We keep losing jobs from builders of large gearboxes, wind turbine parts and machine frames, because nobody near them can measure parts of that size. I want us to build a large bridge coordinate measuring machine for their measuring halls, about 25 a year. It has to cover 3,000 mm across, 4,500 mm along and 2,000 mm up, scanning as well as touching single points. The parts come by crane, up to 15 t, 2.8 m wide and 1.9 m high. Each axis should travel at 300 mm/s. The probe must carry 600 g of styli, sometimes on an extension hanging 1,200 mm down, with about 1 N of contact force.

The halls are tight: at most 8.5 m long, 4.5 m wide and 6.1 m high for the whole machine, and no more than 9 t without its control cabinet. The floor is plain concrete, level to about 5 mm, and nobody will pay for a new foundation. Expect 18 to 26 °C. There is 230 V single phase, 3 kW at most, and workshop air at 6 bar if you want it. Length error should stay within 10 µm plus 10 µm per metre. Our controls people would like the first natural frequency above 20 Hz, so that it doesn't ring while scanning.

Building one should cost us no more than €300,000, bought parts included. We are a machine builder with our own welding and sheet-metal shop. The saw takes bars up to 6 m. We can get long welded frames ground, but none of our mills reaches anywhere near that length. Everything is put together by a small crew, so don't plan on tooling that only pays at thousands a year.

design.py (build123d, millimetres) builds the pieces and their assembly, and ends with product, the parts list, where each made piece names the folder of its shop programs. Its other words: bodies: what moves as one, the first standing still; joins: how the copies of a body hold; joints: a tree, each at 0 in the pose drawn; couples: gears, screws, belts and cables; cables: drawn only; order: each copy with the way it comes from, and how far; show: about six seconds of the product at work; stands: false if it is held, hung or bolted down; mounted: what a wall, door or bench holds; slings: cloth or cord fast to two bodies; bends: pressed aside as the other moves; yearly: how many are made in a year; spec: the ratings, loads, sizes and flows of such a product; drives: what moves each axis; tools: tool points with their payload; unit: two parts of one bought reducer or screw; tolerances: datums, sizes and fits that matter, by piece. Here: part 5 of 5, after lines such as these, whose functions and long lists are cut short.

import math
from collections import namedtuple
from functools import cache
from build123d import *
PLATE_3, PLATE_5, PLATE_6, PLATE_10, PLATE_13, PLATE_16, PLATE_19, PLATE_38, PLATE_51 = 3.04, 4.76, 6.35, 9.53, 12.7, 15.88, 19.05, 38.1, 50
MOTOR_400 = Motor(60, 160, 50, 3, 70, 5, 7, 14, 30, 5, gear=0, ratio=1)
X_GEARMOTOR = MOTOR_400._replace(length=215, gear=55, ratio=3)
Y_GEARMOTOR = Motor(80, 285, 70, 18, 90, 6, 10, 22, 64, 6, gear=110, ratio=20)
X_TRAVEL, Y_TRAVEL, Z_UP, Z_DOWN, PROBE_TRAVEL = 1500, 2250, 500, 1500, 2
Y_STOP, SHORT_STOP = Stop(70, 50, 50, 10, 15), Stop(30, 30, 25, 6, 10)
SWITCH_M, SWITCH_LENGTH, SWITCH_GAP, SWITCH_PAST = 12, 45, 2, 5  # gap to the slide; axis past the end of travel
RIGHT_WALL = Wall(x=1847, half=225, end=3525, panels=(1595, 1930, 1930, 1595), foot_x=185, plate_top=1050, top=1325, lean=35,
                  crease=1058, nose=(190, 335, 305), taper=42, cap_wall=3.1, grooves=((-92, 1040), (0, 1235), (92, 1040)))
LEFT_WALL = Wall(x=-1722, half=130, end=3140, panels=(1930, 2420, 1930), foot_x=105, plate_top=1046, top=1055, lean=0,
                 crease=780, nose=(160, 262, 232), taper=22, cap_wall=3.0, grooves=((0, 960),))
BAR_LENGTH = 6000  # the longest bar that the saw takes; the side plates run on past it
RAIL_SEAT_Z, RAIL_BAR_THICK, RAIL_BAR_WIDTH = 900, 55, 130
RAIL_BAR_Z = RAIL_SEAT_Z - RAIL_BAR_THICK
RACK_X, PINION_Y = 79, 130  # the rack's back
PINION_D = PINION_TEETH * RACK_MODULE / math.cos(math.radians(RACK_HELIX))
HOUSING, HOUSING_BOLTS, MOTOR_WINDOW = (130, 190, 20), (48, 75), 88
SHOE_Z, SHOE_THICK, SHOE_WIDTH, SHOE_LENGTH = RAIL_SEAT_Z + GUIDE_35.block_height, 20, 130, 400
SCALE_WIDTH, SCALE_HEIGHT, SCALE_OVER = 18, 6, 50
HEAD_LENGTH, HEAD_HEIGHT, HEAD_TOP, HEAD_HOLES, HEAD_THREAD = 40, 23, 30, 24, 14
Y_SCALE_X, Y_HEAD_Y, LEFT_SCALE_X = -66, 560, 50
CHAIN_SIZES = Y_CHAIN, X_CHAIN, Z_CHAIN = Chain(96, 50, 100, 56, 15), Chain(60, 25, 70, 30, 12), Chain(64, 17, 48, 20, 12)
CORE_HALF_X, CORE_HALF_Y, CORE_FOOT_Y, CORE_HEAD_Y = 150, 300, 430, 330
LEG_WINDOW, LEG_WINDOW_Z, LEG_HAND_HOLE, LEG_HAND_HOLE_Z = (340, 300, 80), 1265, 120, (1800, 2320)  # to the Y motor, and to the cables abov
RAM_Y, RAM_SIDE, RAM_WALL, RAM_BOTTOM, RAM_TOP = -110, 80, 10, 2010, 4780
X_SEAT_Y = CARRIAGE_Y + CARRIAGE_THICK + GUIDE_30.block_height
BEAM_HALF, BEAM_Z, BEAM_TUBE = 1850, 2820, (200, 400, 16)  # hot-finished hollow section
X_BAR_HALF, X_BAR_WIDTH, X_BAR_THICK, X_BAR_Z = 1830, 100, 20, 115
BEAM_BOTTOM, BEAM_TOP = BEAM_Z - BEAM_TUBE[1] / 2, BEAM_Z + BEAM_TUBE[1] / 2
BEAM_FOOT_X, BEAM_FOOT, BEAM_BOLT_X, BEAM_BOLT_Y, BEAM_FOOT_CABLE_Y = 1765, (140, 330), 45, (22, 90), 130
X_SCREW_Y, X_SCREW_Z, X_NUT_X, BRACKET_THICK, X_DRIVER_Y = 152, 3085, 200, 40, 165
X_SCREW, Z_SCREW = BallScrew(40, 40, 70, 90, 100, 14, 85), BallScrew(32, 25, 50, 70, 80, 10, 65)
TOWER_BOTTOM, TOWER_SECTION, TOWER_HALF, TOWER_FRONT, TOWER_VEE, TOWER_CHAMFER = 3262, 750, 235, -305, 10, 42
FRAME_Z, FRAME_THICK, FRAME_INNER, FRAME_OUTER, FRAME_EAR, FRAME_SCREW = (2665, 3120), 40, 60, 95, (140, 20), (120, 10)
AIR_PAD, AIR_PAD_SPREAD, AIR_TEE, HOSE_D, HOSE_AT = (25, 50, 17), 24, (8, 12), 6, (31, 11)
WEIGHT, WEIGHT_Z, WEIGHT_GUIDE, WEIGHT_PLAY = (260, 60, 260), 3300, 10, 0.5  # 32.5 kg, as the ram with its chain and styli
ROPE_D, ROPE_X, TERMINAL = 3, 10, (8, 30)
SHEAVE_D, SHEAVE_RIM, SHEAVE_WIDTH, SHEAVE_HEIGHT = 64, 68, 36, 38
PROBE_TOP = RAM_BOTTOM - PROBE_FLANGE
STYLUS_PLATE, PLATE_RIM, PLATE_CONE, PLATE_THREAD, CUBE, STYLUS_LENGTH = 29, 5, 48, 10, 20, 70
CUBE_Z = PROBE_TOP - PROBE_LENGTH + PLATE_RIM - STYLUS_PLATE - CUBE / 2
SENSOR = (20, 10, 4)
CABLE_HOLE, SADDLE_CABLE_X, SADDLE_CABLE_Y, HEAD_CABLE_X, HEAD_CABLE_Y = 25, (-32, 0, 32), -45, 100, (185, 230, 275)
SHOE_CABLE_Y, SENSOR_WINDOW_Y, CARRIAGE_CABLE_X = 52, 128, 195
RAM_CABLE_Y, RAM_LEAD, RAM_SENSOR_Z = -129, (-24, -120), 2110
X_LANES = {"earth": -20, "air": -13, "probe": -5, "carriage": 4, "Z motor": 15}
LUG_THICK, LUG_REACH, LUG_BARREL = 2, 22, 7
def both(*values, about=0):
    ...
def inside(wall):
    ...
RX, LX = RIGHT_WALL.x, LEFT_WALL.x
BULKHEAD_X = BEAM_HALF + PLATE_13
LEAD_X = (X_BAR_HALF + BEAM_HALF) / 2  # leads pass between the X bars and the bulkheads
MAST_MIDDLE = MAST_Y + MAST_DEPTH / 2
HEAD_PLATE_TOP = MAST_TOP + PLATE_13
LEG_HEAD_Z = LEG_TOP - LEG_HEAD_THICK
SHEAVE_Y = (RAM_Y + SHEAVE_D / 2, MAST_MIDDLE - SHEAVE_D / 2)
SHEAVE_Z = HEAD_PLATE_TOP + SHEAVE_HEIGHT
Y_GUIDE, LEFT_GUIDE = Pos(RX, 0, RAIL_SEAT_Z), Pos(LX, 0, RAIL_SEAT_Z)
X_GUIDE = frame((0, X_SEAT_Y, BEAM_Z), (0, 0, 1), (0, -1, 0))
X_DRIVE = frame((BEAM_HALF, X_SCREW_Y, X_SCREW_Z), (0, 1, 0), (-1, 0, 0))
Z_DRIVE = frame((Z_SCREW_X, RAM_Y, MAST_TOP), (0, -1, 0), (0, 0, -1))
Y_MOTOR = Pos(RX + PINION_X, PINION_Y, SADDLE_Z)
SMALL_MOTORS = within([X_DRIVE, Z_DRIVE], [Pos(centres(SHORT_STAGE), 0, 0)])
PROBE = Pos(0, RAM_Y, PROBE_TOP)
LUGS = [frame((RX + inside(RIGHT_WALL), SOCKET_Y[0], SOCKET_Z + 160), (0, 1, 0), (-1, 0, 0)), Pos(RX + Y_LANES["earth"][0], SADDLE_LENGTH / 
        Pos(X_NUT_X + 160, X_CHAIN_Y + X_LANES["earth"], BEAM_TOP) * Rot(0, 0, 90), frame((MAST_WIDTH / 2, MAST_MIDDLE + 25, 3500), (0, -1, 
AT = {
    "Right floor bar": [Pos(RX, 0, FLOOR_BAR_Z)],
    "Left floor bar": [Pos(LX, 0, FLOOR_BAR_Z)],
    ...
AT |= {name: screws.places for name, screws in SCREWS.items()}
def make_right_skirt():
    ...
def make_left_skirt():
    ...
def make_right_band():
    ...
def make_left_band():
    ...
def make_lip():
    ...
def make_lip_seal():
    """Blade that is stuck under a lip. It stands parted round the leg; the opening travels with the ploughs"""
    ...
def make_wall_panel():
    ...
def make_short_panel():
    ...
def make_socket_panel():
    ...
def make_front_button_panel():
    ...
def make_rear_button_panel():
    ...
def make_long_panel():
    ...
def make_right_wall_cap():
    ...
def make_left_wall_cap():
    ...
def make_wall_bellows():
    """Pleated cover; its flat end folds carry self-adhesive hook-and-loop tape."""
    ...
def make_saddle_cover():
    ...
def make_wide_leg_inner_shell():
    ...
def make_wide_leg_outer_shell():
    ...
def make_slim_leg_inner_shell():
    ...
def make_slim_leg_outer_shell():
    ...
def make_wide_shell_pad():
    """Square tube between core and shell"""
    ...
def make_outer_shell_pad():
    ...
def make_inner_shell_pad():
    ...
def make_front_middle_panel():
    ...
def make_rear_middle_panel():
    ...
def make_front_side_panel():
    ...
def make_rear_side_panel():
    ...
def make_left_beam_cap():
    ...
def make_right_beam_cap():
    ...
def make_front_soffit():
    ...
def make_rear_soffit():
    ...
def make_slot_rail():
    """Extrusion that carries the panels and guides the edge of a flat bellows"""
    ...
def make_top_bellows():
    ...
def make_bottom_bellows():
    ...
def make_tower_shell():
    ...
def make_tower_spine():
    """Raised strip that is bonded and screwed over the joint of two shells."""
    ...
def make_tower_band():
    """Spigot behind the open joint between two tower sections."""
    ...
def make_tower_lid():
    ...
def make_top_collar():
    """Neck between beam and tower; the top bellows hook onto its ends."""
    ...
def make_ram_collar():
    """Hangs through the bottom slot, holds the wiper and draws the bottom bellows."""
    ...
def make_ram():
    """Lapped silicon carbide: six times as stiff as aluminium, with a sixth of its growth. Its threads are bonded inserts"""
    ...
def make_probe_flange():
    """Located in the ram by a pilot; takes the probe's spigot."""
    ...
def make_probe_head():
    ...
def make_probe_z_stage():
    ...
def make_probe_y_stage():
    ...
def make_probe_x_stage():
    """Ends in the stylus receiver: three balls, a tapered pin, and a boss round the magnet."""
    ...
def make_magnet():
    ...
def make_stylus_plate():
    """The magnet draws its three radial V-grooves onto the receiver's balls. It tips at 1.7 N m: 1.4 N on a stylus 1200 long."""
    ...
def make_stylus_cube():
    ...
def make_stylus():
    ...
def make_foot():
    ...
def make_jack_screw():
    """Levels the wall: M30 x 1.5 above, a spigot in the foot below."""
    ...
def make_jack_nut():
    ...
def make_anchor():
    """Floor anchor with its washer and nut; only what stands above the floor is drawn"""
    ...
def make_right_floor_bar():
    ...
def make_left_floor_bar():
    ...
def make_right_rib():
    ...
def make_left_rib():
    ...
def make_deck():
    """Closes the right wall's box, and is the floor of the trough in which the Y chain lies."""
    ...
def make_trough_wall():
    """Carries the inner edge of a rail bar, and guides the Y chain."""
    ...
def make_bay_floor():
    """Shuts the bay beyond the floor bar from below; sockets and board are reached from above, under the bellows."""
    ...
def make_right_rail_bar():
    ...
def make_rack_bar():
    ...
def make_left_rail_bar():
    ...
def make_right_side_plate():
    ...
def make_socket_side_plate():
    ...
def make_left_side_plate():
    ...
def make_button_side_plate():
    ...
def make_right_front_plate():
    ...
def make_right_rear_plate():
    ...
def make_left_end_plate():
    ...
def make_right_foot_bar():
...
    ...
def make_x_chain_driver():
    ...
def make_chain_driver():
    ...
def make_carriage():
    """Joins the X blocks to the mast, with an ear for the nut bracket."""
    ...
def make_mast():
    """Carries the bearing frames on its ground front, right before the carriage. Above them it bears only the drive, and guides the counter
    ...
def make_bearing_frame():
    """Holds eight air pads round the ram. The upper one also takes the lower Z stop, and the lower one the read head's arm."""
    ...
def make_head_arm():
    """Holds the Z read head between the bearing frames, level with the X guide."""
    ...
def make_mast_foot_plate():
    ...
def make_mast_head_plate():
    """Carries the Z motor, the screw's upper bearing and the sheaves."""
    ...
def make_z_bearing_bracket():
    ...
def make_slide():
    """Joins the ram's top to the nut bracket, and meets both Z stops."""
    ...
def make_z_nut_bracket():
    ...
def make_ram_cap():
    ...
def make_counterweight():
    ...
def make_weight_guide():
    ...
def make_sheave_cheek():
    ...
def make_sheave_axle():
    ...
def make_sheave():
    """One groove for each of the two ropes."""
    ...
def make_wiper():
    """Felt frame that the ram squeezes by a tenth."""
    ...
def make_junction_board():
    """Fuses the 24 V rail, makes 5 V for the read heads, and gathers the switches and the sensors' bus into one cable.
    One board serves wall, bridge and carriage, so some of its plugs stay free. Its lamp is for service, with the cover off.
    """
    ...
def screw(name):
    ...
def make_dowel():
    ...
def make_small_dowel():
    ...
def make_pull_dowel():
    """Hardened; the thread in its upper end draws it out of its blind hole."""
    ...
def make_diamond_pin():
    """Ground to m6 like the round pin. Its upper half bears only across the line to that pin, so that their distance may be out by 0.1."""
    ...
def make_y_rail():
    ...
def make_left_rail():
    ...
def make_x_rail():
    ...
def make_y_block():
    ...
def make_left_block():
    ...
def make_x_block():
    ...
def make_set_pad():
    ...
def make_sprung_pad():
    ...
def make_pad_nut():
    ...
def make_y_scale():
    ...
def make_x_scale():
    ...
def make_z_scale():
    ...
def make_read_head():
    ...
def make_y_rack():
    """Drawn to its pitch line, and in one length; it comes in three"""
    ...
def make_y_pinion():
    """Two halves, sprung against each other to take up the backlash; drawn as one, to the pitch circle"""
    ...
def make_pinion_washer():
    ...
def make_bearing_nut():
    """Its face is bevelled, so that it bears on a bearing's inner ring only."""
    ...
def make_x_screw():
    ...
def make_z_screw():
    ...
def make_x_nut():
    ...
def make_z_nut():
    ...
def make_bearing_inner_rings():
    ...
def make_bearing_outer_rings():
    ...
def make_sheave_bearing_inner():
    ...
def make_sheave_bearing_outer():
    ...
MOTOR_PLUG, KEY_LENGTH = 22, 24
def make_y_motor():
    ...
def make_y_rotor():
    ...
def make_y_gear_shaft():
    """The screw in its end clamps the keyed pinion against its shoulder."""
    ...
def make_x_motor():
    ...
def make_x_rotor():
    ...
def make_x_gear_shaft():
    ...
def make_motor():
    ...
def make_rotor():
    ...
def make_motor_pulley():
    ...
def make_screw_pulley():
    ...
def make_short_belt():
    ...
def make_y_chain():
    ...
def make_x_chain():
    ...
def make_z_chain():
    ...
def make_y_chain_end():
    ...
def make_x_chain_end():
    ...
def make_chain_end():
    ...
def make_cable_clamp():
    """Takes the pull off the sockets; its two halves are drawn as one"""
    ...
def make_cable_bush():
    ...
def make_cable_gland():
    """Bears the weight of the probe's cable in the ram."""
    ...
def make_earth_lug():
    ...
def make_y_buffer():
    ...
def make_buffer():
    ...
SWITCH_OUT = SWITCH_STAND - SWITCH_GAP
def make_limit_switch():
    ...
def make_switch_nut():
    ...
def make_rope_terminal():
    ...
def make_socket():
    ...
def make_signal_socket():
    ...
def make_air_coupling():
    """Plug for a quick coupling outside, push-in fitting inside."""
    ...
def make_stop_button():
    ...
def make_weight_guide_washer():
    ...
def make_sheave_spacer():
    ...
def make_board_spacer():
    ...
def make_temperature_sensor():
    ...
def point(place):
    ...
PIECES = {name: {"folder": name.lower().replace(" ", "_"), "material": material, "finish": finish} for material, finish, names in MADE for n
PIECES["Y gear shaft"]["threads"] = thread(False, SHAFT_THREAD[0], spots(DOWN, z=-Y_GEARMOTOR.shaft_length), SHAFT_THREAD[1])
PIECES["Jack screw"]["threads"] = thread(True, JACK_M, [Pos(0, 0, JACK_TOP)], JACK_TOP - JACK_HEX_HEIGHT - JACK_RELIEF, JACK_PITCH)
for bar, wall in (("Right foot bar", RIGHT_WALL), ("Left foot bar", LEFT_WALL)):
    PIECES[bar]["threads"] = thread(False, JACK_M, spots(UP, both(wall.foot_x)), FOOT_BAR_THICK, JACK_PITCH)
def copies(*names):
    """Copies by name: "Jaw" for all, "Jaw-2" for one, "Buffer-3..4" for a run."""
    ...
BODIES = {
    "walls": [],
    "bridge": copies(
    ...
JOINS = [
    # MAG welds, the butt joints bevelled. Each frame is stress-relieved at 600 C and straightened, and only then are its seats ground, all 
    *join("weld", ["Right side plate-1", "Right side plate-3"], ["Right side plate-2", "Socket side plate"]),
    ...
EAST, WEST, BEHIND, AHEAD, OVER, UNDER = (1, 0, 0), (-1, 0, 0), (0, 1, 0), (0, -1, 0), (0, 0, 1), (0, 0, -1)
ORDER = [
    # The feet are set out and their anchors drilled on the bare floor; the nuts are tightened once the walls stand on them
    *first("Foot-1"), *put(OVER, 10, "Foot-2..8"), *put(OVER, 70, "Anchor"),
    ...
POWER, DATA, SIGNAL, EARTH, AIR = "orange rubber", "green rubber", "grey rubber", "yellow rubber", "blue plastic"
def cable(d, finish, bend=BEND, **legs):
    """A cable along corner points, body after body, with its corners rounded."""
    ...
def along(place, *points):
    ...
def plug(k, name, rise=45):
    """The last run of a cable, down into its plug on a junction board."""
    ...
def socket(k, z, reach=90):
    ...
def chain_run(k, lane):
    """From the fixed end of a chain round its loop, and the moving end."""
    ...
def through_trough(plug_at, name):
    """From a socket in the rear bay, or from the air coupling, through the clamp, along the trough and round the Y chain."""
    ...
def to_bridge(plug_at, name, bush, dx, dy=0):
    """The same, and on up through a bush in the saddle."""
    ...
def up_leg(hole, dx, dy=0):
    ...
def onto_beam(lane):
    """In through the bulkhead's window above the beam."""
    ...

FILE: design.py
def to_mast(name, y, start=None):
    """Through the X chain, over the screw and the carriage, and up beside the mast."""
    lane = X_LANES[name]
    fixed, moving = chain_run(1, -lane)
    (_, chain_y, z), out = moving[0], X_NUT_X + 95 + lane
    return (start or onto_beam(lane)) + fixed, [*moving, (out, chain_y, z), (out, y, z), (CARRIAGE_CABLE_X, y, z), (CARRIAGE_CABLE_X, y, TOWER_BOTTOM + 100)]


def lug(k, reach=25):
    """The run out of an earth lug's barrel."""
    return along(LUGS[k - 1], *[(0, LUG_REACH + y, LUG_BARREL / 2) for y in (0, reach)])


def to_ram(lane, y):
    """Over the mast's head and down into the Z chain."""
    fixed, moving = chain_run(2, lane)
    x, chain_y, z = fixed[0]
    over = HEAD_PLATE_TOP + 20
    return [(CARRIAGE_CABLE_X, y, over), (-CARRIAGE_CABLE_X, y, over), (-CARRIAGE_CABLE_X, chain_y - 10, z + 400), (x, chain_y, z + 200), *fixed], moving


def plug_end(place, motor, reach):
    return along(place, *[(0, 0, motor.length + MOTOR_PLUG + z) for z in (reach, 0)])


def switch_tail(k, reach):
    return along(AT["Limit switch"][k - 1], *[(0, 0, SWITCH_OUT - SWITCH_LENGTH - z) for z in (0, reach)])


def lead(name, k, z, reach, x=0, y=0):
    """The first run of a lead out of the side of a sensor or read head."""
    out = Vector(x, y).normalized() * reach
    return along(AT[name][k - 1], (x, y, z), (x + out.X, y + out.Y, z))


def head_lead(k, reach, end=1):
    return lead("Read head", k, -HEAD_HEIGHT / 2, reach, y=end * HEAD_LENGTH / 2)


def sensor_lead(k, reach, side=0, end=0):
    return lead("Temperature sensor", k, SENSOR[2] / 2, reach, side * SENSOR[1] / 2, end * SENSOR[0] / 2)


def along_trough(x, y):
    """From a rail bar down into the trough, and under the rear pedestal into the bay."""
    return [(x, y, RAIL_BAR_Z + 20), (x, BAR_LENGTH / 2 + 60, RAIL_BAR_Z + 20), (x, BAR_LENGTH / 2 + 300, 620)]


def out_of_window(y, z):
    return [(LEAD_X, y, z), (BULKHEAD_X + 65, y, z)]


def main_cables():
    d, walls, bridge = to_bridge((0, -24), "Y motor", 0, -5)
    y_plug = plug_end(Y_MOTOR, Y_GEARMOTOR, 90)
    yield cable(d, POWER, walls=walls, bridge=[*bridge[:-1], (*bridge[-1][:2], y_plug[0][2]), *y_plug])
    d, walls, bridge = to_bridge((0, 0), "X motor", 1, -5)
    x_plug, lane = plug_end(SMALL_MOTORS[0], X_GEARMOTOR, 70), X_CHAIN.width / 2 + 8
    yield cable(d, POWER, walls=walls, bridge=[*bridge, *up_leg(2, -5), *onto_beam(lane), (x_plug[0][0], *onto_beam(lane)[1][1:]), *x_plug])
    d, walls, bridge = to_bridge((0, 24), "Z motor", 1, 5)
    beam, mast = to_mast("Z motor", 50)
    z_plug = plug_end(SMALL_MOTORS[1], MOTOR_400, 70)
    yield cable(d, POWER, walls=walls, bridge=[*bridge, *up_leg(2, 5), *beam],
                carriage=[*mast, (215, 35, z_plug[0][2] - 200), (215, RAM_Y - 50, z_plug[0][2] - 60), (*z_plug[0][:2], z_plug[0][2] - 10), z_plug[1]])
    d, walls, bridge = to_bridge((1, -30), "bridge", 2, -7)
    yield cable(d, DATA, walls=walls, bridge=[*bridge, *up_leg(0, 6), *plug(2, "trunk", 70)])
    d, walls, bridge = to_bridge((1, -18), "carriage", 2, 0)
    beam, mast = to_mast("carriage", 38)
    yield cable(d, DATA, walls=walls, bridge=[*bridge, *up_leg(1, -4, 4), *beam], carriage=[*mast, *plug(3, "trunk", 50)])
    d, walls, bridge = to_bridge((1, -6), "probe", 2, 7)
    beam, mast = to_mast("probe", 26)
    chain, ram = to_ram(-8, 42)
    top = RAM_TOP + 80
    yield cable(d, DATA, walls=walls, bridge=[*bridge, *up_leg(1, 4, 4), *beam], carriage=[*mast, (222, 26, 4300), (218, 42, 4600), *chain],
                ram=[*ram, (*ram[0][:2], top), (0, RAM_CABLE_Y, top), (0, RAM_CABLE_Y, RAM_TOP - 100), (0, RAM_Y, PROBE_TOP + 200), (0, RAM_Y, PROBE_TOP + 30)])


def air_hose():
    """From the coupling to the carriage, and through the tees of all pads: round the upper frame, then round the lower. The last tee is plugged."""
    d, walls, bridge = to_bridge(None, "air", 0, 5, -4)
    beam, mast = to_mast("air", 40)
    r, (low, high) = RAM_SIDE / 2 + HOSE_AT[1], (FRAME_Z[0] + HOSE_AT[0], FRAME_Z[1] - HOSE_AT[0])
    front, rear = both(r, about=RAM_Y)
    rings = [(mast[2][0], rear, high), (-r, rear, high), (-r, front, high), (r, front, high), (r, rear - 8, high), (r, rear + 14, high - 45),
             (r, rear + 14, low + 45), (r, rear - 8, low), (r, front, low), (-r, front, low), (-r, rear, low), (AIR_PAD_SPREAD, rear, low)]
    return cable(d, AIR, 3.5, walls=walls, bridge=[*bridge, *up_leg(1, 0, -5), *beam], carriage=[*mast[:3], *rings])


def earth_leads():
    d, walls, moving = through_trough((0, -35), "earth")
    x, y, z = moving[0]
    yield cable(d, EARTH, walls=walls, bridge=[*moving, (x, PINION_Y + HOUSING[1] / 2 + 20, z), *lug(2, 150)[::-1]])
    out = socket(0, 35, 45)
    yield cable(d, EARTH, walls=[*out, (*out[1][:2], out[1][2] + 40), *lug(1)[::-1]])
    beam, mast = to_mast("earth", 62, [*lug(3), (X_NUT_X + 75, *onto_beam(X_LANES["earth"])[0][1:])])
    yield cable(d, EARTH, bridge=beam, carriage=[*mast, *lug(4)[::-1]])


def signal_cables():
    yield cable(7, DATA, walls=[*socket(1, 8, 180), *plug(1, "trunk", 120)])
    yield cable(6, SIGNAL, walls=socket(2, 24) + socket(1, 24)[::-1])
    for k, side in ((1, 1), (2, -1)):
        out, edge = switch_tail(k, 30), (RX + 6 - inside(RIGHT_WALL), RAIL_SEAT_Z + 3)
        past = (out[1][0], side * (BAR_LENGTH / 2 + 40), out[1][2])
        back = [(edge[0], y, edge[1]) for y in both(BAR_LENGTH / 2 + 40)] if side < 0 else [(RX + 78, 3200, 950)]
        yield cable(4, SIGNAL, walls=[*out, past, *back, *plug(1, f"switch {k}", 120)])
    out, cross = sensor_lead(1, 20, side=-1), Y_HEAD_Y + Y_TRAVEL + 1.5 * SCALE_OVER
    yield cable(3, SIGNAL, walls=[*out, (out[1][0], cross, out[1][2]), (RX - 30, cross, out[1][2]), *along_trough(RX - 30, cross), *plug(1, "sensor 1", 120)])
    out = sensor_lead(2, 22, side=1)
    yield cable(3, SIGNAL, walls=[*out, *along_trough(*out[1][:2]), *plug(1, "sensor 2", 120)])

    # In the left wall the leads pass through the ribs' slots
    slots, reach = 640, inside(LEFT_WALL) - 6
    out, into = socket(3, -20, reach), socket(5, -20, reach)
    yield cable(6, SIGNAL, walls=[*out, (*out[1][:2], slots), (*into[1][:2], slots), *into[::-1]])
    yield cable(6, SIGNAL, walls=socket(4, 20, 50) + socket(5, 20, 50)[::-1])
    for k, reach, z in ((9, 28, -4), (10, 22, 6)):
        out, into, bay = sensor_lead(k, reach, side=1), socket(5, z, inside(LEFT_WALL) - 6 - 10 * (k - 8)), BAR_LENGTH / 2 + 40
        x, low = into[1][0], slots - 10 * (k - 8)
        yield cable(3, SIGNAL, walls=[*out, (out[1][0], bay, out[1][2]), (x, bay, low), (x, into[1][1], low), *into[::-1]])

    hole, out = (RX + SADDLE_CABLE_X[0] + 4, SADDLE_CABLE_Y + 6), head_lead(1, Y_HEAD_Y - 80, -1)
    yield cable(4, DATA, bridge=[*out, (*hole, out[1][2]), (*hole, 1300), *up_leg(0, -2), *plug(2, "head 1", 60)])
    shoe, foot = (LX, SHOE_CABLE_Y), (-BEAM_FOOT_X, BEAM_FOOT_CABLE_Y)
    yield cable(4, DATA, bridge=[*head_lead(2, SHOE_CABLE_Y - HEAD_LENGTH / 2), (LX + 24, SHOE_CABLE_Y, SHOE_Z - 16), (*shoe, SHOE_Z - 16), (*shoe, 1300), (LX - 20, 60, 1900), (*foot, LEG_HEAD_Z - 80),
                                 (*foot, BEAM_BOTTOM + 22), (-1600, 150, BEAM_BOTTOM + 22), (LEAD_X, 150, BEAM_BOTTOM + 22), *out_of_window(135, 2782), *plug(2, "head 2", 55)])
    face = X_SEAT_Y + X_BAR_THICK - 3
    yield cable(4, SIGNAL, bridge=[*switch_tail(3, 25), (-1810, 3, 2950), (-LEAD_X, 130, 2850), (-1700, face, 2840), (1700, face, 2840), *out_of_window(140, 2840), *plug(2, "switch 1", 55)])
    yield cable(4, SIGNAL, bridge=[*switch_tail(4, 25), (1810, 3, 2950), *out_of_window(120, 2858), *plug(2, "switch 2", 55)])
    for k, z, side in ((3, 2795, 1), (4, 2805, 1), (5, 2825, -1)):
        out = sensor_lead(k, 25, side)
        run = [(out[1][0] + 60, face, z), (1760, face, z)] if k > 3 else [(*out[1][:2], z)]
        yield cable(3, SIGNAL, bridge=[*out, *run, *out_of_window(142, z), *plug(2, f"sensor {k - 2}", 40)])
    clear, z = RX + CORE_HALF_X + 14, LEG_HAND_HOLE_Z[1]
    through_hole = [(clear, 0, z + LEG_HAND_HOLE / 2 + 10), (clear, 0, z), (RX + HEAD_CABLE_X, 0, z)]
    yield cable(3, SIGNAL, bridge=[*sensor_lead(6, 15, side=1), *through_hole, *up_leg(0, -8), *plug(2, "sensor 4", 50)])

    x = CARRIAGE_CABLE_X
    out = head_lead(3, 40)
    yield cable(4, DATA, carriage=[*out, (*out[1][:2], BEAM_Z), (x, out[1][1], BEAM_Z), (x, 12, BEAM_Z), (x, 12, 3400), (210, 0, 4250), *plug(3, "head 1", 50)])
    yield cable(4, DATA, carriage=[*head_lead(4, 70), (x, -18, 2980), (x, -18, 3400), (210, -18, 4250), *plug(3, "head 2", 55)])
    out = switch_tail(5, 25)
    yield cable(4, SIGNAL, carriage=[*out, (x, *out[1][1:]), (x, 2, out[1][2]), (x, 2, 3400), (215, -10, 4250), *plug(3, "switch 1", 55)])
    out, over = switch_tail(6, 25), HEAD_PLATE_TOP + 20
    yield cable(4, SIGNAL, carriage=[*out, (-x, *out[1][1:]), (-x, 62, out[1][2] - 5), (-x, 62, over), (x, 62, over), (x, 62, 5000), (210, -10, 4600), *plug(3, "switch 2", 50)])
    (chain, ram), top = to_ram(12, 52), RAM_TOP + 50
    yield cable(3, SIGNAL, carriage=[*plug(3, "sensor 1", 35)[::-1], (210, 52, 4700), *chain],
                ram=[*ram, (*ram[0][:2], top), (*RAM_LEAD, top), (*RAM_LEAD, RAM_SENSOR_Z + 300), *sensor_lead(7, 80, end=1)[::-1]])
    yield cable(3, SIGNAL, carriage=[*sensor_lead(8, 50, end=1), (x, -8, 3100), (x, -8, 3400), (200, -8, 4250), *plug(3, "sensor 2", 35)])


def rope(x):
    front, rear = SHEAVE_Y[0] - SHEAVE_D / 2, SHEAVE_Y[1] + SHEAVE_D / 2
    over = [((x, front, SHEAVE_Z), OVER), *[((x, y, SHEAVE_Z + SHEAVE_D / 2), BEHIND) for y in SHEAVE_Y], ((x, rear, SHEAVE_Z), UNDER)]
    return {"d": ROPE_D, "finish": "stainless steel", "through": [
        ["ram", [x, front, RAM_TOP + PLATE_13 + TERMINAL[1]], OVER], *[["carriage", *spot] for spot in over], ["counterweight", [x, rear, WEIGHT_Z + WEIGHT[2] + TERMINAL[1]], UNDER]]}


if __name__ == "__main__":
    assembly = Compound(children=[
        *[at * make_right_floor_bar() for at in AT["Right floor bar"]],  # Right floor bar
        *[at * make_left_floor_bar() for at in AT["Left floor bar"]],  # Left floor bar
        *[at * make_right_rib() for at in AT["Right rib"]],  # Right rib
        *[at * make_left_rib() for at in AT["Left rib"]],  # Left rib
        *[at * make_deck() for at in AT["Deck"]],  # Deck
        *[at * make_bay_floor() for at in AT["Bay floor"]],  # Bay floor
        *[at * make_trough_wall() for at in AT["Trough wall"]],  # Trough wall
        *[at * make_right_rail_bar() for at in AT["Right rail bar"]],  # Right rail bar
        *[at * make_rack_bar() for at in AT["Rack bar"]],  # Rack bar
        *[at * make_left_rail_bar() for at in AT["Left rail bar"]],  # Left rail bar
        *[at * make_right_side_plate() for at in AT["Right side plate"]],  # Right side plate
        *[at * make_socket_side_plate() for at in AT["Socket side plate"]],  # Socket side plate
        *[at * make_left_side_plate() for at in AT["Left side plate"]],  # Left side plate
        *[at * make_button_side_plate() for at in AT["Button side plate"]],  # Button side plate
        *[at * make_right_rear_plate() for at in AT["Right rear plate"]],  # Right rear plate
        *[at * make_right_front_plate() for at in AT["Right front plate"]],  # Right front plate
        *[at * make_left_end_plate() for at in AT["Left end plate"]],  # Left end plate
        *[at * make_right_foot_bar() for at in AT["Right foot bar"]],  # Right foot bar
        *[at * make_left_foot_bar() for at in AT["Left foot bar"]],  # Left foot bar
        *[at * make_foot() for at in AT["Foot"]],  # Foot
        *[at * make_anchor() for at in AT["Anchor"]],  # Anchor
        *[at * make_jack_screw() for at in AT["Jack screw"]],  # Jack screw
        *[at * make_jack_nut() for at in AT["Jack nut"]],  # Jack nut
        *[at * make_right_skirt() for at in AT["Right skirt"]],  # Right skirt
        *[at * make_left_skirt() for at in AT["Left skirt"]],  # Left skirt
        *[at * make_right_band() for at in AT["Right band"]],  # Right band
        *[at * make_left_band() for at in AT["Left band"]],  # Left band
        *[at * make_lip() for at in AT["Lip"]],  # Lip
        *[at * make_lip_seal() for at in AT["Lip seal"]],  # Lip seal
        *[at * make_wall_panel() for at in AT["Wall panel"]],  # Wall panel
        *[at * make_front_button_panel() for at in AT["Front button panel"]],  # Front button panel
        *[at * make_rear_button_panel() for at in AT["Rear button panel"]],  # Rear button panel
        *[at * make_short_panel() for at in AT["Short panel"]],  # Short panel

        *[at * make_socket_panel() for at in AT["Socket panel"]],  # Socket panel
        *[at * make_long_panel() for at in AT["Long panel"]],  # Long panel
        *[at * make_right_wall_cap() for at in AT["Right wall cap"]],  # Right wall cap
        *[at * make_left_wall_cap() for at in AT["Left wall cap"]],  # Left wall cap
        *[at * make_wall_bellows() for at in AT["Wall bellows"]],  # Wall bellows
        *[at * make_socket() for at in AT["Socket"]],  # Socket
        *[at * make_signal_socket() for at in AT["Signal socket"]],  # Signal socket
        *[at * make_stop_button() for at in AT["Stop button"]],  # Stop button
        *[at * make_air_coupling() for at in AT["Air coupling"]],  # Air coupling
        *[at * make_y_rail() for at in AT["Y rail"]],  # Y rail
        *[at * make_y_block() for at in AT["Y block"]],  # Y block
        *[at * make_left_rail() for at in AT["Left rail"]],  # Left rail
        *[at * make_left_block() for at in AT["Left block"]],  # Left block
        *[at * make_y_scale() for at in AT["Y scale"]],  # Y scale
        *[at * make_x_scale() for at in AT["X scale"]],  # X scale
        *[at * make_read_head() for at in AT["Read head"]],  # Read head
        *[at * make_saddle_spacer() for at in AT["Saddle spacer"]],  # Saddle spacer
        *[at * make_shoe_spacer() for at in AT["Shoe spacer"]],  # Shoe spacer
        *[at * make_carriage_spacer() for at in AT["Carriage spacer"]],  # Carriage spacer
        *[at * make_arm_spacer() for at in AT["Arm spacer"]],  # Arm spacer
        *[at * make_y_chain() for at in AT["Y chain"]],  # Y chain
        *[at * make_x_chain() for at in AT["X chain"]],  # X chain
        *[at * make_z_chain() for at in AT["Z chain"]],  # Z chain
        *[at * make_y_chain_end() for at in AT["Y chain end"]],  # Y chain end
        *[at * make_chain_post() for at in AT["Chain post"]],  # Chain post
        *[at * make_x_chain_end() for at in AT["X chain end"]],  # X chain end
        *[at * make_chain_end() for at in AT["Chain end"]],  # Chain end
        *[at * make_x_chain_driver() for at in AT["X chain driver"]],  # X chain driver
        *[at * make_chain_driver() for at in AT["Chain driver"]],  # Chain driver
        *[at * make_cable_clamp() for at in AT["Cable clamp"]],  # Cable clamp
        *[at * make_cable_bush() for at in AT["Cable bush"]],  # Cable bush
        *[at * make_cable_gland() for at in AT["Cable gland"]],  # Cable gland
        *[at * make_earth_lug() for at in AT["Earth lug"]],  # Earth lug
        *[at * make_pedestal() for at in AT["Pedestal"]],  # Pedestal
        *[at * make_y_buffer() for at in AT["Y buffer"]],  # Y buffer
        *[at * make_buffer() for at in AT["Buffer"]],  # Buffer
        *[at * make_switch_bracket() for at in AT["Switch bracket"]],  # Switch bracket
        *[at * make_limit_switch() for at in AT["Limit switch"]],  # Limit switch
        *[at * make_switch_nut() for at in AT["Switch nut"]],  # Switch nut
        *[at * make_saddle() for at in AT["Saddle"]],  # Saddle
        *[at * make_drive_housing() for at in AT["Drive housing"]],  # Drive housing
        *[at * make_y_motor() for at in AT["Y motor"]],  # Y motor
        *[at * make_y_rotor() for at in AT["Y rotor"]],  # Y rotor
        *[at * make_y_gear_shaft() for at in AT["Y gear shaft"]],  # Y gear shaft
        *[at * make_y_pinion() for at in AT["Y pinion"]],  # Y pinion
        *[at * make_pinion_washer() for at in AT["Pinion washer"]],  # Pinion washer
        *[at * make_y_rack() for at in AT["Y rack"]],  # Y rack
        *[at * make_leg_side() for at in AT["Leg side"]],  # Leg side
        *[at * make_leg_web() for at in AT["Leg web"]],  # Leg web
        *[at * make_leg_pad() for at in AT["Leg pad"]],  # Leg pad
        *[at * make_wide_leg_head() for at in AT["Wide leg head"]],  # Wide leg head
        *[at * make_saddle_frame() for at in AT["Saddle frame"]],  # Saddle frame
        *[at * make_saddle_cover() for at in AT["Saddle cover"]],  # Saddle cover
        *[at * make_wide_leg_outer_shell() for at in AT["Wide leg outer shell"]],  # Wide leg outer shell
        *[at * make_wide_leg_inner_shell() for at in AT["Wide leg inner shell"]],  # Wide leg inner shell
        *[at * make_wide_shell_pad() for at in AT["Wide shell pad"]],  # Wide shell pad
        *[at * make_outer_shell_pad() for at in AT["Outer shell pad"]],  # Outer shell pad
        *[at * make_inner_shell_pad() for at in AT["Inner shell pad"]],  # Inner shell pad
        *[at * make_shoe() for at in AT["Shoe"]],  # Shoe
        *[at * make_plough() for at in AT["Plough"]],  # Plough
        *[at * make_jaw() for at in AT["Jaw"]],  # Jaw
        *[at * make_flexure() for at in AT["Flexure"]],  # Flexure
        *[at * make_flexure_clamp() for at in AT["Flexure clamp"]],  # Flexure clamp
        *[at * make_slim_leg_tube() for at in AT["Slim leg tube"]],  # Slim leg tube
        *[at * make_gusset() for at in AT["Gusset"]],  # Gusset
        *[at * make_slim_leg_head() for at in AT["Slim leg head"]],  # Slim leg head
        *[at * make_slim_leg_outer_shell() for at in AT["Slim leg outer shell"]],  # Slim leg outer shell
        *[at * make_slim_leg_inner_shell() for at in AT["Slim leg inner shell"]],  # Slim leg inner shell
        *[at * make_dowel() for at in AT["Dowel"]],  # Dowel
        *[at * make_diamond_pin() for at in AT["Diamond pin"]],  # Diamond pin
        *[at * make_pull_dowel() for at in AT["Pull dowel"]],  # Pull dowel
        *[at * make_small_dowel() for at in AT["Small dowel"]],  # Small dowel
        *[at * make_beam() for at in AT["Beam"]],  # Beam
        *[at * make_beam_foot() for at in AT["Beam foot"]],  # Beam foot
        *[at * make_x_bar() for at in AT["X bar"]],  # X bar
        *[at * make_top_rib() for at in AT["Top rib"]],  # Top rib
        *[at * make_bottom_rib() for at in AT["Bottom rib"]],  # Bottom rib
        *[at * make_front_rib() for at in AT["Front rib"]],  # Front rib
        *[at * make_front_girder() for at in AT["Front girder"]],  # Front girder
        *[at * make_x_rail() for at in AT["X rail"]],  # X rail
        *[at * make_x_block() for at in AT["X block"]],  # X block
        *[at * make_stop_angle() for at in AT["Stop angle"]],  # Stop angle
        *[at * make_drive_bulkhead() for at in AT["Drive bulkhead"]],  # Drive bulkhead
        *[at * make_tail_bulkhead() for at in AT["Tail bulkhead"]],  # Tail bulkhead
        *[at * make_x_screw() for at in AT["X screw"]],  # X screw
        *[at * make_x_nut() for at in AT["X nut"]],  # X nut
        *[at * make_x_nut_bracket() for at in AT["X nut bracket"]],  # X nut bracket
        *[at * make_bearing_housing() for at in AT["Bearing housing"]],  # Bearing housing
        *[at * make_floating_housing() for at in AT["Floating housing"]],  # Floating housing
        *[at * make_bearing_inner_rings() for at in AT["Bearing inner rings"]],  # Bearing inner rings
        *[at * make_bearing_outer_rings() for at in AT["Bearing outer rings"]],  # Bearing outer rings
        *[at * make_bearing_nut() for at in AT["Bearing nut"]],  # Bearing nut
        *[at * make_screw_pulley() for at in AT["Screw pulley"]],  # Screw pulley
        *[at * make_short_belt() for at in AT["Short belt"]],  # Short belt
        *[at * make_x_motor() for at in AT["X motor"]],  # X motor
        *[at * make_x_rotor() for at in AT["X rotor"]],  # X rotor
        *[at * make_x_gear_shaft() for at in AT["X gear shaft"]],  # X gear shaft
        *[at * make_motor() for at in AT["Motor"]],  # Motor
        *[at * make_rotor() for at in AT["Rotor"]],  # Rotor
        *[at * make_motor_bar() for at in AT["Motor bar"]],  # Motor bar
        *[at * make_motor_pulley() for at in AT["Motor pulley"]],  # Motor pulley
        *[at * make_slot_rail() for at in AT["Slot rail"]],  # Slot rail
        *[at * make_top_bellows() for at in AT["Top bellows"]],  # Top bellows
        *[at * make_bottom_bellows() for at in AT["Bottom bellows"]],  # Bottom bellows
        *[at * make_front_soffit() for at in AT["Front soffit"]],  # Front soffit
        *[at * make_rear_soffit() for at in AT["Rear soffit"]],  # Rear soffit
        *[at * make_front_middle_panel() for at in AT["Front middle panel"]],  # Front middle panel
        *[at * make_rear_middle_panel() for at in AT["Rear middle panel"]],  # Rear middle panel
        *[at * make_front_side_panel() for at in AT["Front side panel"]],  # Front side panel
        *[at * make_rear_side_panel() for at in AT["Rear side panel"]],  # Rear side panel
        *[at * make_left_beam_cap() for at in AT["Left beam cap"]],  # Left beam cap
        *[at * make_right_beam_cap() for at in AT["Right beam cap"]],  # Right beam cap
        *[at * make_carriage() for at in AT["Carriage"]],  # Carriage
        *[at * make_mast() for at in AT["Mast"]],  # Mast
        *[at * make_mast_foot_plate() for at in AT["Mast foot plate"]],  # Mast foot plate
        *[at * make_mast_head_plate() for at in AT["Mast head plate"]],  # Mast head plate
        *[at * make_bearing_frame() for at in AT["Bearing frame"]],  # Bearing frame
        *[at * make_set_pad() for at in AT["Set pad"]],  # Set pad
        *[at * make_sprung_pad() for at in AT["Sprung pad"]],  # Sprung pad
        *[at * make_pad_nut() for at in AT["Pad nut"]],  # Pad nut
        *[at * make_head_arm() for at in AT["Head arm"]],  # Head arm
        *[at * make_z_screw() for at in AT["Z screw"]],  # Z screw
        *[at * make_z_nut() for at in AT["Z nut"]],  # Z nut
        *[at * make_z_nut_bracket() for at in AT["Z nut bracket"]],  # Z nut bracket
        *[at * make_z_bearing_bracket() for at in AT["Z bearing bracket"]],  # Z bearing bracket
        *[at * make_top_collar() for at in AT["Top collar"]],  # Top collar
        *[at * make_ram_collar() for at in AT["Ram collar"]],  # Ram collar
        *[at * make_wiper() for at in AT["Wiper"]],  # Wiper
        *[at * make_sheave_cheek() for at in AT["Sheave cheek"]],  # Sheave cheek
        *[at * make_sheave_axle() for at in AT["Sheave axle"]],  # Sheave axle
        *[at * make_sheave() for at in AT["Sheave"]],  # Sheave
        *[at * make_sheave_bearing_inner() for at in AT["Sheave bearing inner"]],  # Sheave bearing inner
        *[at * make_sheave_bearing_outer() for at in AT["Sheave bearing outer"]],  # Sheave bearing outer
        *[at * make_sheave_spacer() for at in AT["Sheave spacer"]],  # Sheave spacer
        *[at * make_counterweight() for at in AT["Counterweight"]],  # Counterweight
        *[at * make_weight_guide() for at in AT["Weight guide"]],  # Weight guide
        *[at * make_weight_guide_washer() for at in AT["Weight guide washer"]],  # Weight guide washer
        *[at * make_rope_terminal() for at in AT["Rope terminal"]],  # Rope terminal
        *[at * make_tower_shell() for at in AT["Tower shell"]],  # Tower shell
        *[at * make_tower_spine() for at in AT["Tower spine"]],  # Tower spine
        *[at * make_tower_band() for at in AT["Tower band"]],  # Tower band
        *[at * make_tower_lid() for at in AT["Tower lid"]],  # Tower lid
        *[at * make_slide() for at in AT["Slide"]],  # Slide
        *[at * make_ram() for at in AT["Ram"]],  # Ram
        *[at * make_z_scale() for at in AT["Z scale"]],  # Z scale
        *[at * make_ram_cap() for at in AT["Ram cap"]],  # Ram cap
        *[at * make_probe_flange() for at in AT["Probe flange"]],  # Probe flange
        *[at * make_probe_head() for at in AT["Probe head"]],  # Probe head
        *[at * make_probe_z_stage() for at in AT["Probe Z stage"]],  # Probe Z stage
        *[at * make_probe_y_stage() for at in AT["Probe Y stage"]],  # Probe Y stage
        *[at * make_probe_x_stage() for at in AT["Probe X stage"]],  # Probe X stage
        *[at * make_magnet() for at in AT["Magnet"]],  # Magnet
        *[at * make_stylus_plate() for at in AT["Stylus plate"]],  # Stylus plate
        *[at * make_stylus_cube() for at in AT["Stylus cube"]],  # Stylus cube
        *[at * make_stylus() for at in AT["Stylus"]],  # Stylus
        *[at * make_junction_board() for at in AT["Junction board"]],  # Junction board
        *[at * make_board_spacer() for at in AT["Board spacer"]],  # Board spacer
        *[at * make_temperature_sensor() for at in AT["Temperature sensor"]],  # Temperature sensor
        *[at * screw("Y rail screw") for at in AT["Y rail screw"]],  # Y rail screw
        *[at * screw("Left rail screw") for at in AT["Left rail screw"]],  # Left rail screw
        *[at * screw("X rail screw") for at in AT["X rail screw"]],  # X rail screw
        *[at * screw("Rack screw") for at in AT["Rack screw"]],  # Rack screw
        *[at * screw("Saddle screw") for at in AT["Saddle screw"]],  # Saddle screw
        *[at * screw("Shoe screw") for at in AT["Shoe screw"]],  # Shoe screw
        *[at * screw("Carriage screw") for at in AT["Carriage screw"]],  # Carriage screw
        *[at * screw("Bearing frame screw") for at in AT["Bearing frame screw"]],  # Bearing frame screw
        *[at * screw("Saddle head screw") for at in AT["Saddle head screw"]],  # Saddle head screw
        *[at * screw("Shoe head screw") for at in AT["Shoe head screw"]],  # Shoe head screw
        *[at * screw("Carriage head screw") for at in AT["Carriage head screw"]],  # Carriage head screw
        *[at * screw("Arm head screw") for at in AT["Arm head screw"]],  # Arm head screw
        *[at * screw("Arm screw") for at in AT["Arm screw"]],  # Arm screw
        *[at * screw("Plough screw") for at in AT["Plough screw"]],  # Plough screw
        *[at * screw("Chain screw") for at in AT["Chain screw"]],  # Chain screw
        *[at * screw("Saddle chain screw") for at in AT["Saddle chain screw"]],  # Saddle chain screw
        *[at * screw("Driver screw") for at in AT["Driver screw"]],  # Driver screw
        *[at * screw("Clamp screw") for at in AT["Clamp screw"]],  # Clamp screw
        *[at * screw("Earth screw") for at in AT["Earth screw"]],  # Earth screw
        *[at * screw("Switch bracket screw") for at in AT["Switch bracket screw"]],  # Switch bracket screw
        *[at * screw("Skirt screw") for at in AT["Skirt screw"]],  # Skirt screw
        *[at * screw("Panel screw") for at in AT["Panel screw"]],  # Panel screw
        *[at * screw("Right band screw") for at in AT["Right band screw"]],  # Right band screw
        *[at * screw("Left band screw") for at in AT["Left band screw"]],  # Left band screw
        *[at * screw("Right cap screw") for at in AT["Right cap screw"]],  # Right cap screw
        *[at * screw("Left cap screw") for at in AT["Left cap screw"]],  # Left cap screw
        *[at * screw("Socket screw") for at in AT["Socket screw"]],  # Socket screw
        *[at * screw("Board screw") for at in AT["Board screw"]],  # Board screw
        *[at * screw("Pedestal bolt") for at in AT["Pedestal bolt"]],  # Pedestal bolt
        *[at * screw("Housing bolt") for at in AT["Housing bolt"]],  # Housing bolt
        *[at * screw("Y motor screw") for at in AT["Y motor screw"]],  # Y motor screw
        *[at * screw("Pinion screw") for at in AT["Pinion screw"]],  # Pinion screw
        *[at * screw("Motor screw") for at in AT["Motor screw"]],  # Motor screw
        *[at * screw("Pulley grub screw") for at in AT["Pulley grub screw"]],  # Pulley grub screw
        *[at * screw("Leg bolt") for at in AT["Leg bolt"]],  # Leg bolt
        *[at * screw("Frame screw") for at in AT["Frame screw"]],  # Frame screw
        *[at * screw("Saddle cover screw") for at in AT["Saddle cover screw"]],  # Saddle cover screw
        *[at * screw("Shell screw") for at in AT["Shell screw"]],  # Shell screw
        *[at * screw("Flexure screw") for at in AT["Flexure screw"]],  # Flexure screw
        *[at * screw("Beam bolt") for at in AT["Beam bolt"]],  # Beam bolt
        *[at * screw("Rear beam bolt") for at in AT["Rear beam bolt"]],  # Rear beam bolt
        *[at * screw("Girder screw") for at in AT["Girder screw"]],  # Girder screw
        *[at * screw("Bulkhead screw") for at in AT["Bulkhead screw"]],  # Bulkhead screw
        *[at * screw("Stop angle screw") for at in AT["Stop angle screw"]],  # Stop angle screw
        *[at * screw("Bearing screw") for at in AT["Bearing screw"]],  # Bearing screw
        *[at * screw("Low bearing screw") for at in AT["Low bearing screw"]],  # Low bearing screw
        *[at * screw("X nut screw") for at in AT["X nut screw"]],  # X nut screw
        *[at * screw("Z nut screw") for at in AT["Z nut screw"]],  # Z nut screw
        *[at * screw("X bracket screw") for at in AT["X bracket screw"]],  # X bracket screw
        *[at * screw("Z bracket screw") for at in AT["Z bracket screw"]],  # Z bracket screw
        *[at * screw("Low bracket screw") for at in AT["Low bracket screw"]],  # Low bracket screw
        *[at * screw("Slot rail screw") for at in AT["Slot rail screw"]],  # Slot rail screw
        *[at * screw("Rib screw") for at in AT["Rib screw"]],  # Rib screw
        *[at * screw("Soffit screw") for at in AT["Soffit screw"]],  # Soffit screw
        *[at * screw("Cover top screw") for at in AT["Cover top screw"]],  # Cover top screw
        *[at * screw("Beam cap screw") for at in AT["Beam cap screw"]],  # Beam cap screw
        *[at * screw("Cover bottom screw") for at in AT["Cover bottom screw"]],  # Cover bottom screw
        *[at * screw("Mast screw") for at in AT["Mast screw"]],  # Mast screw
        *[at * screw("Mast foot screw") for at in AT["Mast foot screw"]],  # Mast foot screw
        *[at * screw("Mast head screw") for at in AT["Mast head screw"]],  # Mast head screw
        *[at * screw("Cheek screw") for at in AT["Cheek screw"]],  # Cheek screw
        *[at * screw("Axle screw") for at in AT["Axle screw"]],  # Axle screw
        *[at * screw("Weight guide screw") for at in AT["Weight guide screw"]],  # Weight guide screw
        *[at * screw("Top collar screw") for at in AT["Top collar screw"]],  # Top collar screw
        *[at * screw("Ram collar screw") for at in AT["Ram collar screw"]],  # Ram collar screw
        *[at * screw("Tower screw") for at in AT["Tower screw"]],  # Tower screw
        *[at * screw("Spine screw") for at in AT["Spine screw"]],  # Spine screw
        *[at * screw("Ram screw") for at in AT["Ram screw"]],  # Ram screw
        *[at * screw("Ram cap screw") for at in AT["Ram cap screw"]],  # Ram cap screw
        *[at * screw("Probe flange screw") for at in AT["Probe flange screw"]],  # Probe flange screw
        *[at * screw("Probe grub screw") for at in AT["Probe grub screw"]],  # Probe grub screw
    ])

TIP = [0, RAM_Y, CUBE_Z - CUBE / 2 - STYLUS_LENGTH]
SPEED = 300
Z_OVER = SHORT_STOP.gap - SHORT_STOP.length  # from the end of the measuring range to the buffer

product = {
    "name": "Large bridge coordinate measuring machine",
    "yearly": 25,
    "pieces": PIECES,
    "bodies": BODIES,
    "joins": JOINS,
    "joints": [
        {"name": "Y", "type": "slide", "on": "walls", "moves": "bridge", "at": point(Y_GUIDE), "axis": [0, 1, 0], "range": both(Y_TRAVEL)},
        {"name": "X", "type": "slide", "on": "bridge", "moves": "carriage", "at": point(X_GUIDE), "axis": [1, 0, 0], "range": both(X_TRAVEL)},
        {"name": "Z", "type": "slide", "on": "carriage", "moves": "ram", "at": [0, RAM_Y, sum(FRAME_Z) / 2], "axis": [0, 0, 1], "range": [-Z_DOWN - Z_OVER, Z_UP + Z_OVER]},
        {"name": "probe Z", "type": "slide", "on": "ram", "moves": "probe z", "at": point(PROBE), "axis": [0, 0, 1], "range": both(PROBE_TRAVEL)},
        {"name": "probe Y", "type": "slide", "on": "probe z", "moves": "probe y", "at": point(PROBE), "axis": [0, 1, 0], "range": both(PROBE_TRAVEL)},
        {"name": "probe X", "type": "slide", "on": "probe y", "moves": "probe x", "at": point(PROBE), "axis": [1, 0, 0], "range": both(PROBE_TRAVEL)},
        {"name": "counterweight", "type": "slide", "on": "carriage", "moves": "counterweight", "at": [0, MAST_MIDDLE, WEIGHT_Z], "axis": [0, 0, 1], "range": [-Z_UP - Z_OVER, Z_DOWN + Z_OVER]},
        {"name": "front sheave", "type": "hinge", "on": "carriage", "moves": "front sheave", "at": point(AT["Sheave"][0]), "axis": [1, 0, 0]},
        {"name": "rear sheave", "type": "hinge", "on": "carriage", "moves": "rear sheave", "at": point(AT["Sheave"][1]), "axis": [1, 0, 0]},
        {"name": "y pinion", "type": "hinge", "on": "bridge", "moves": "y pinion", "at": point(Y_MOTOR), "axis": [0, 0, 1]},
        {"name": "y rotor", "type": "hinge", "on": "bridge", "moves": "y rotor", "at": point(Y_MOTOR), "axis": [0, 0, 1]},
        {"name": "x screw", "type": "hinge", "on": "bridge", "moves": "x screw", "at": point(X_DRIVE), "axis": [1, 0, 0]},
        {"name": "x gear", "type": "hinge", "on": "bridge", "moves": "x gear", "at": point(SMALL_MOTORS[0]), "axis": [1, 0, 0]},
        {"name": "x rotor", "type": "hinge", "on": "bridge", "moves": "x rotor", "at": point(SMALL_MOTORS[0]), "axis": [1, 0, 0]},
        {"name": "z screw", "type": "hinge", "on": "carriage", "moves": "z screw", "at": point(Z_DRIVE), "axis": [0, 0, 1]},
        {"name": "z rotor", "type": "hinge", "on": "carriage", "moves": "z rotor", "at": point(SMALL_MOTORS[1]), "axis": [0, 0, 1]},
    ],
    "couples": [
        {"follows": "y pinion", "drive": "Y", "ratio": -360 / (math.pi * PINION_D), "between": ["Y pinion-1", "Y rack-1"], "unit": True},
        {"follows": "x screw", "drive": "X", "ratio": -360 / X_SCREW.lead, "between": ["X screw-1", "X nut-1"], "unit": True},
        {"follows": "z screw", "drive": "Z", "ratio": -360 / Z_SCREW.lead, "between": ["Z screw-1", "Z nut-1"], "unit": True},
        {"follows": "y rotor", "drive": "y pinion", "ratio": Y_GEARMOTOR.ratio, "between": ["Y rotor-1", "Y gear shaft-1"], "unit": True},
        {"follows": "x gear", "drive": "x screw", "between": ["Motor pulley-1", "Screw pulley-1"], "belt": "Short belt-1"},
        {"follows": "x rotor", "drive": "x gear", "ratio": X_GEARMOTOR.ratio, "between": ["X rotor-1", "X gear shaft-1"], "unit": True},
        {"follows": "z rotor", "drive": "z screw", "between": ["Motor pulley-2", "Screw pulley-2"], "belt": "Short belt-2"},
        {"follows": "counterweight", "drive": "Z", "ratio": -1, "cable": True},
    ],
    "slings": [[name, "walls", "bridge"] for name in copies("Wall bellows")] + [[name, "bridge", "carriage"] for name in copies("Top bellows", "Bottom bellows")],
    "bends": [[seal, other] for seal in copies("Lip seal") for other in copies("Plough", "Flexure")],
    # Force: motor torque x ratio x 2 pi / travel a turn x efficiency (0.9 on Y, 0.84 on X, 0.87 on Z); the amplifiers' limits set the peaks.
    # The load's inertia is 9 times the motor's on Y, 8 times on X and 14 times on Z.
    "drives": [
        {"joint": "Y", "by": ["Y motor-1", "Y rotor-1"], "rated": 2700, "peak": 3900, "speed": SPEED, "brake": True},
        {"joint": "X", "by": ["X motor-1", "X rotor-1"], "rated": 1000, "peak": 1500, "speed": SPEED, "brake": True},
        {"joint": "Z", "by": ["Motor-1", "Rotor-1"], "rated": 550, "peak": 1600, "speed": SPEED, "brake": True},
        # The coil gives 1 N as on the other two; the rest is the head's taring spring, which a motor sets to the weight of receiver and stylus
        {"joint": "probe Z", "by": ["Probe head-1", "Probe Z stage-1"], "rated": 18, "peak": 20, "speed": 20},
        {"joint": "probe Y", "by": ["Probe Z stage-1", "Probe Y stage-1"], "rated": 1, "peak": 3, "speed": 20},
        {"joint": "probe X", "by": ["Probe Y stage-1", "Probe X stage-1"], "rated": 1, "peak": 3, "speed": 20},
    ],
    "tools": [{"on": "Stylus-1", "at": TIP, "payload_kg": 0.6}],
    # The cabinet (230 V, 16 A; left out) plugs into the three sockets and the air coupling. Its rails, and what hangs on them:
    # - Servo outputs, 3 x 230 V, power socket, one screened module of 8 ways a motor: Y amplifier limited to 8.7 A, to the Y motor (6 A rated); X amplifier limited to 4.5 A
    #   and Z amplifier 8 A peak, to their motors (3 A). Each hybrid cable (orange, 9 mm, 4 x 0.75 mm2) also has the brake pair and the encoder pair,
    #   over which the winding's thermal protector trips the amplifier.
    # - Earth, power socket: 6 mm2 leads (green and yellow, 5 mm) to studs on the right wall and on the saddle, and from the beam to the mast.
    #   Saddle, leg and beam are bolted on bare seats. Ram and left wall carry only 24 V.
    # - 24 V 4 A, power socket: the three power-off brakes, 0.5 A each, on the amplifiers' brake outputs.
    # - 24 V 2 A, right signal socket (64 of its 72 ways: 3 x 16 for the trunks, 12 for the probe, 4 for the stop): one trunk (green, 7 mm) to each junction board,
    #   0.25 A and fused there. A board feeds two limit switches (grey, 4 mm), which go to the controller's inputs, and its temperature sensors (grey, 3 mm).
    #   Each sensor converts at its Pt1000 and answers on one RS-485 pair, so that the leads add no error; the workpiece's sensor joins that bus at the cabinet.
    # - 5 V 0.5 A, made on each board: its read heads (green, 4 mm; 0.2 A each), whose data go up the trunk to the scale inputs.
    # - 24 V 1 A, right signal socket: the probe's force coils, sensors and magnet release, from the probe controller (green, 6 mm).
    # - 24 V, both signal sockets: two channels of each stop button (grey, 6 mm; one outside the right wall, one at each end between the walls) to the safety relay,
    #   which cuts the amplifiers' torque and drops the brakes. The left socket also takes the left scale's two sensors.
    # - Air, 5.5 bar, 25 l/min, filtered and dried in the cabinet: one hose (blue, 6 mm) to the 16 pads. A pressure switch there stops Z below 4.5 bar.
    # The cabinet holds the breakers of all rails. The hand panel with a fourth stop button, and the light barriers that slow the axes to 70 mm/s, stand apart and are wired to it.
    # Two wire ropes join ram and counterweight. There is no fan.
    "cables": [*main_cables(), air_hose(), *earth_leads(), *signal_cables(), *map(rope, both(ROPE_X))],
    "order": ORDER,
    "show": [
        {"move": {"Y": -1500, "X": -900}, "seconds": 1.5},
        {"move": {"Z": -1100}, "seconds": 1},
        {"move": {"probe Z": 1, "probe X": -1, "probe Y": -1}, "seconds": 0.3},
        {"move": {"X": 900, "Y": 900}, "seconds": 2},
        {"move": {"probe Z": 0, "probe X": 0, "probe Y": 0, "Z": 300}, "seconds": 1},
        {"move": {"X": 0, "Y": 0, "Z": 0}, "seconds": 1},
    ],
    "tolerances": {"together": [["Beam foot", "Wide leg head"]]},
    "stands": False,
    "mounted": copies("Foot", "Anchor"),
    "spec": {"grams": 7_900_000, "volts": 230, "watts": 3000},
}
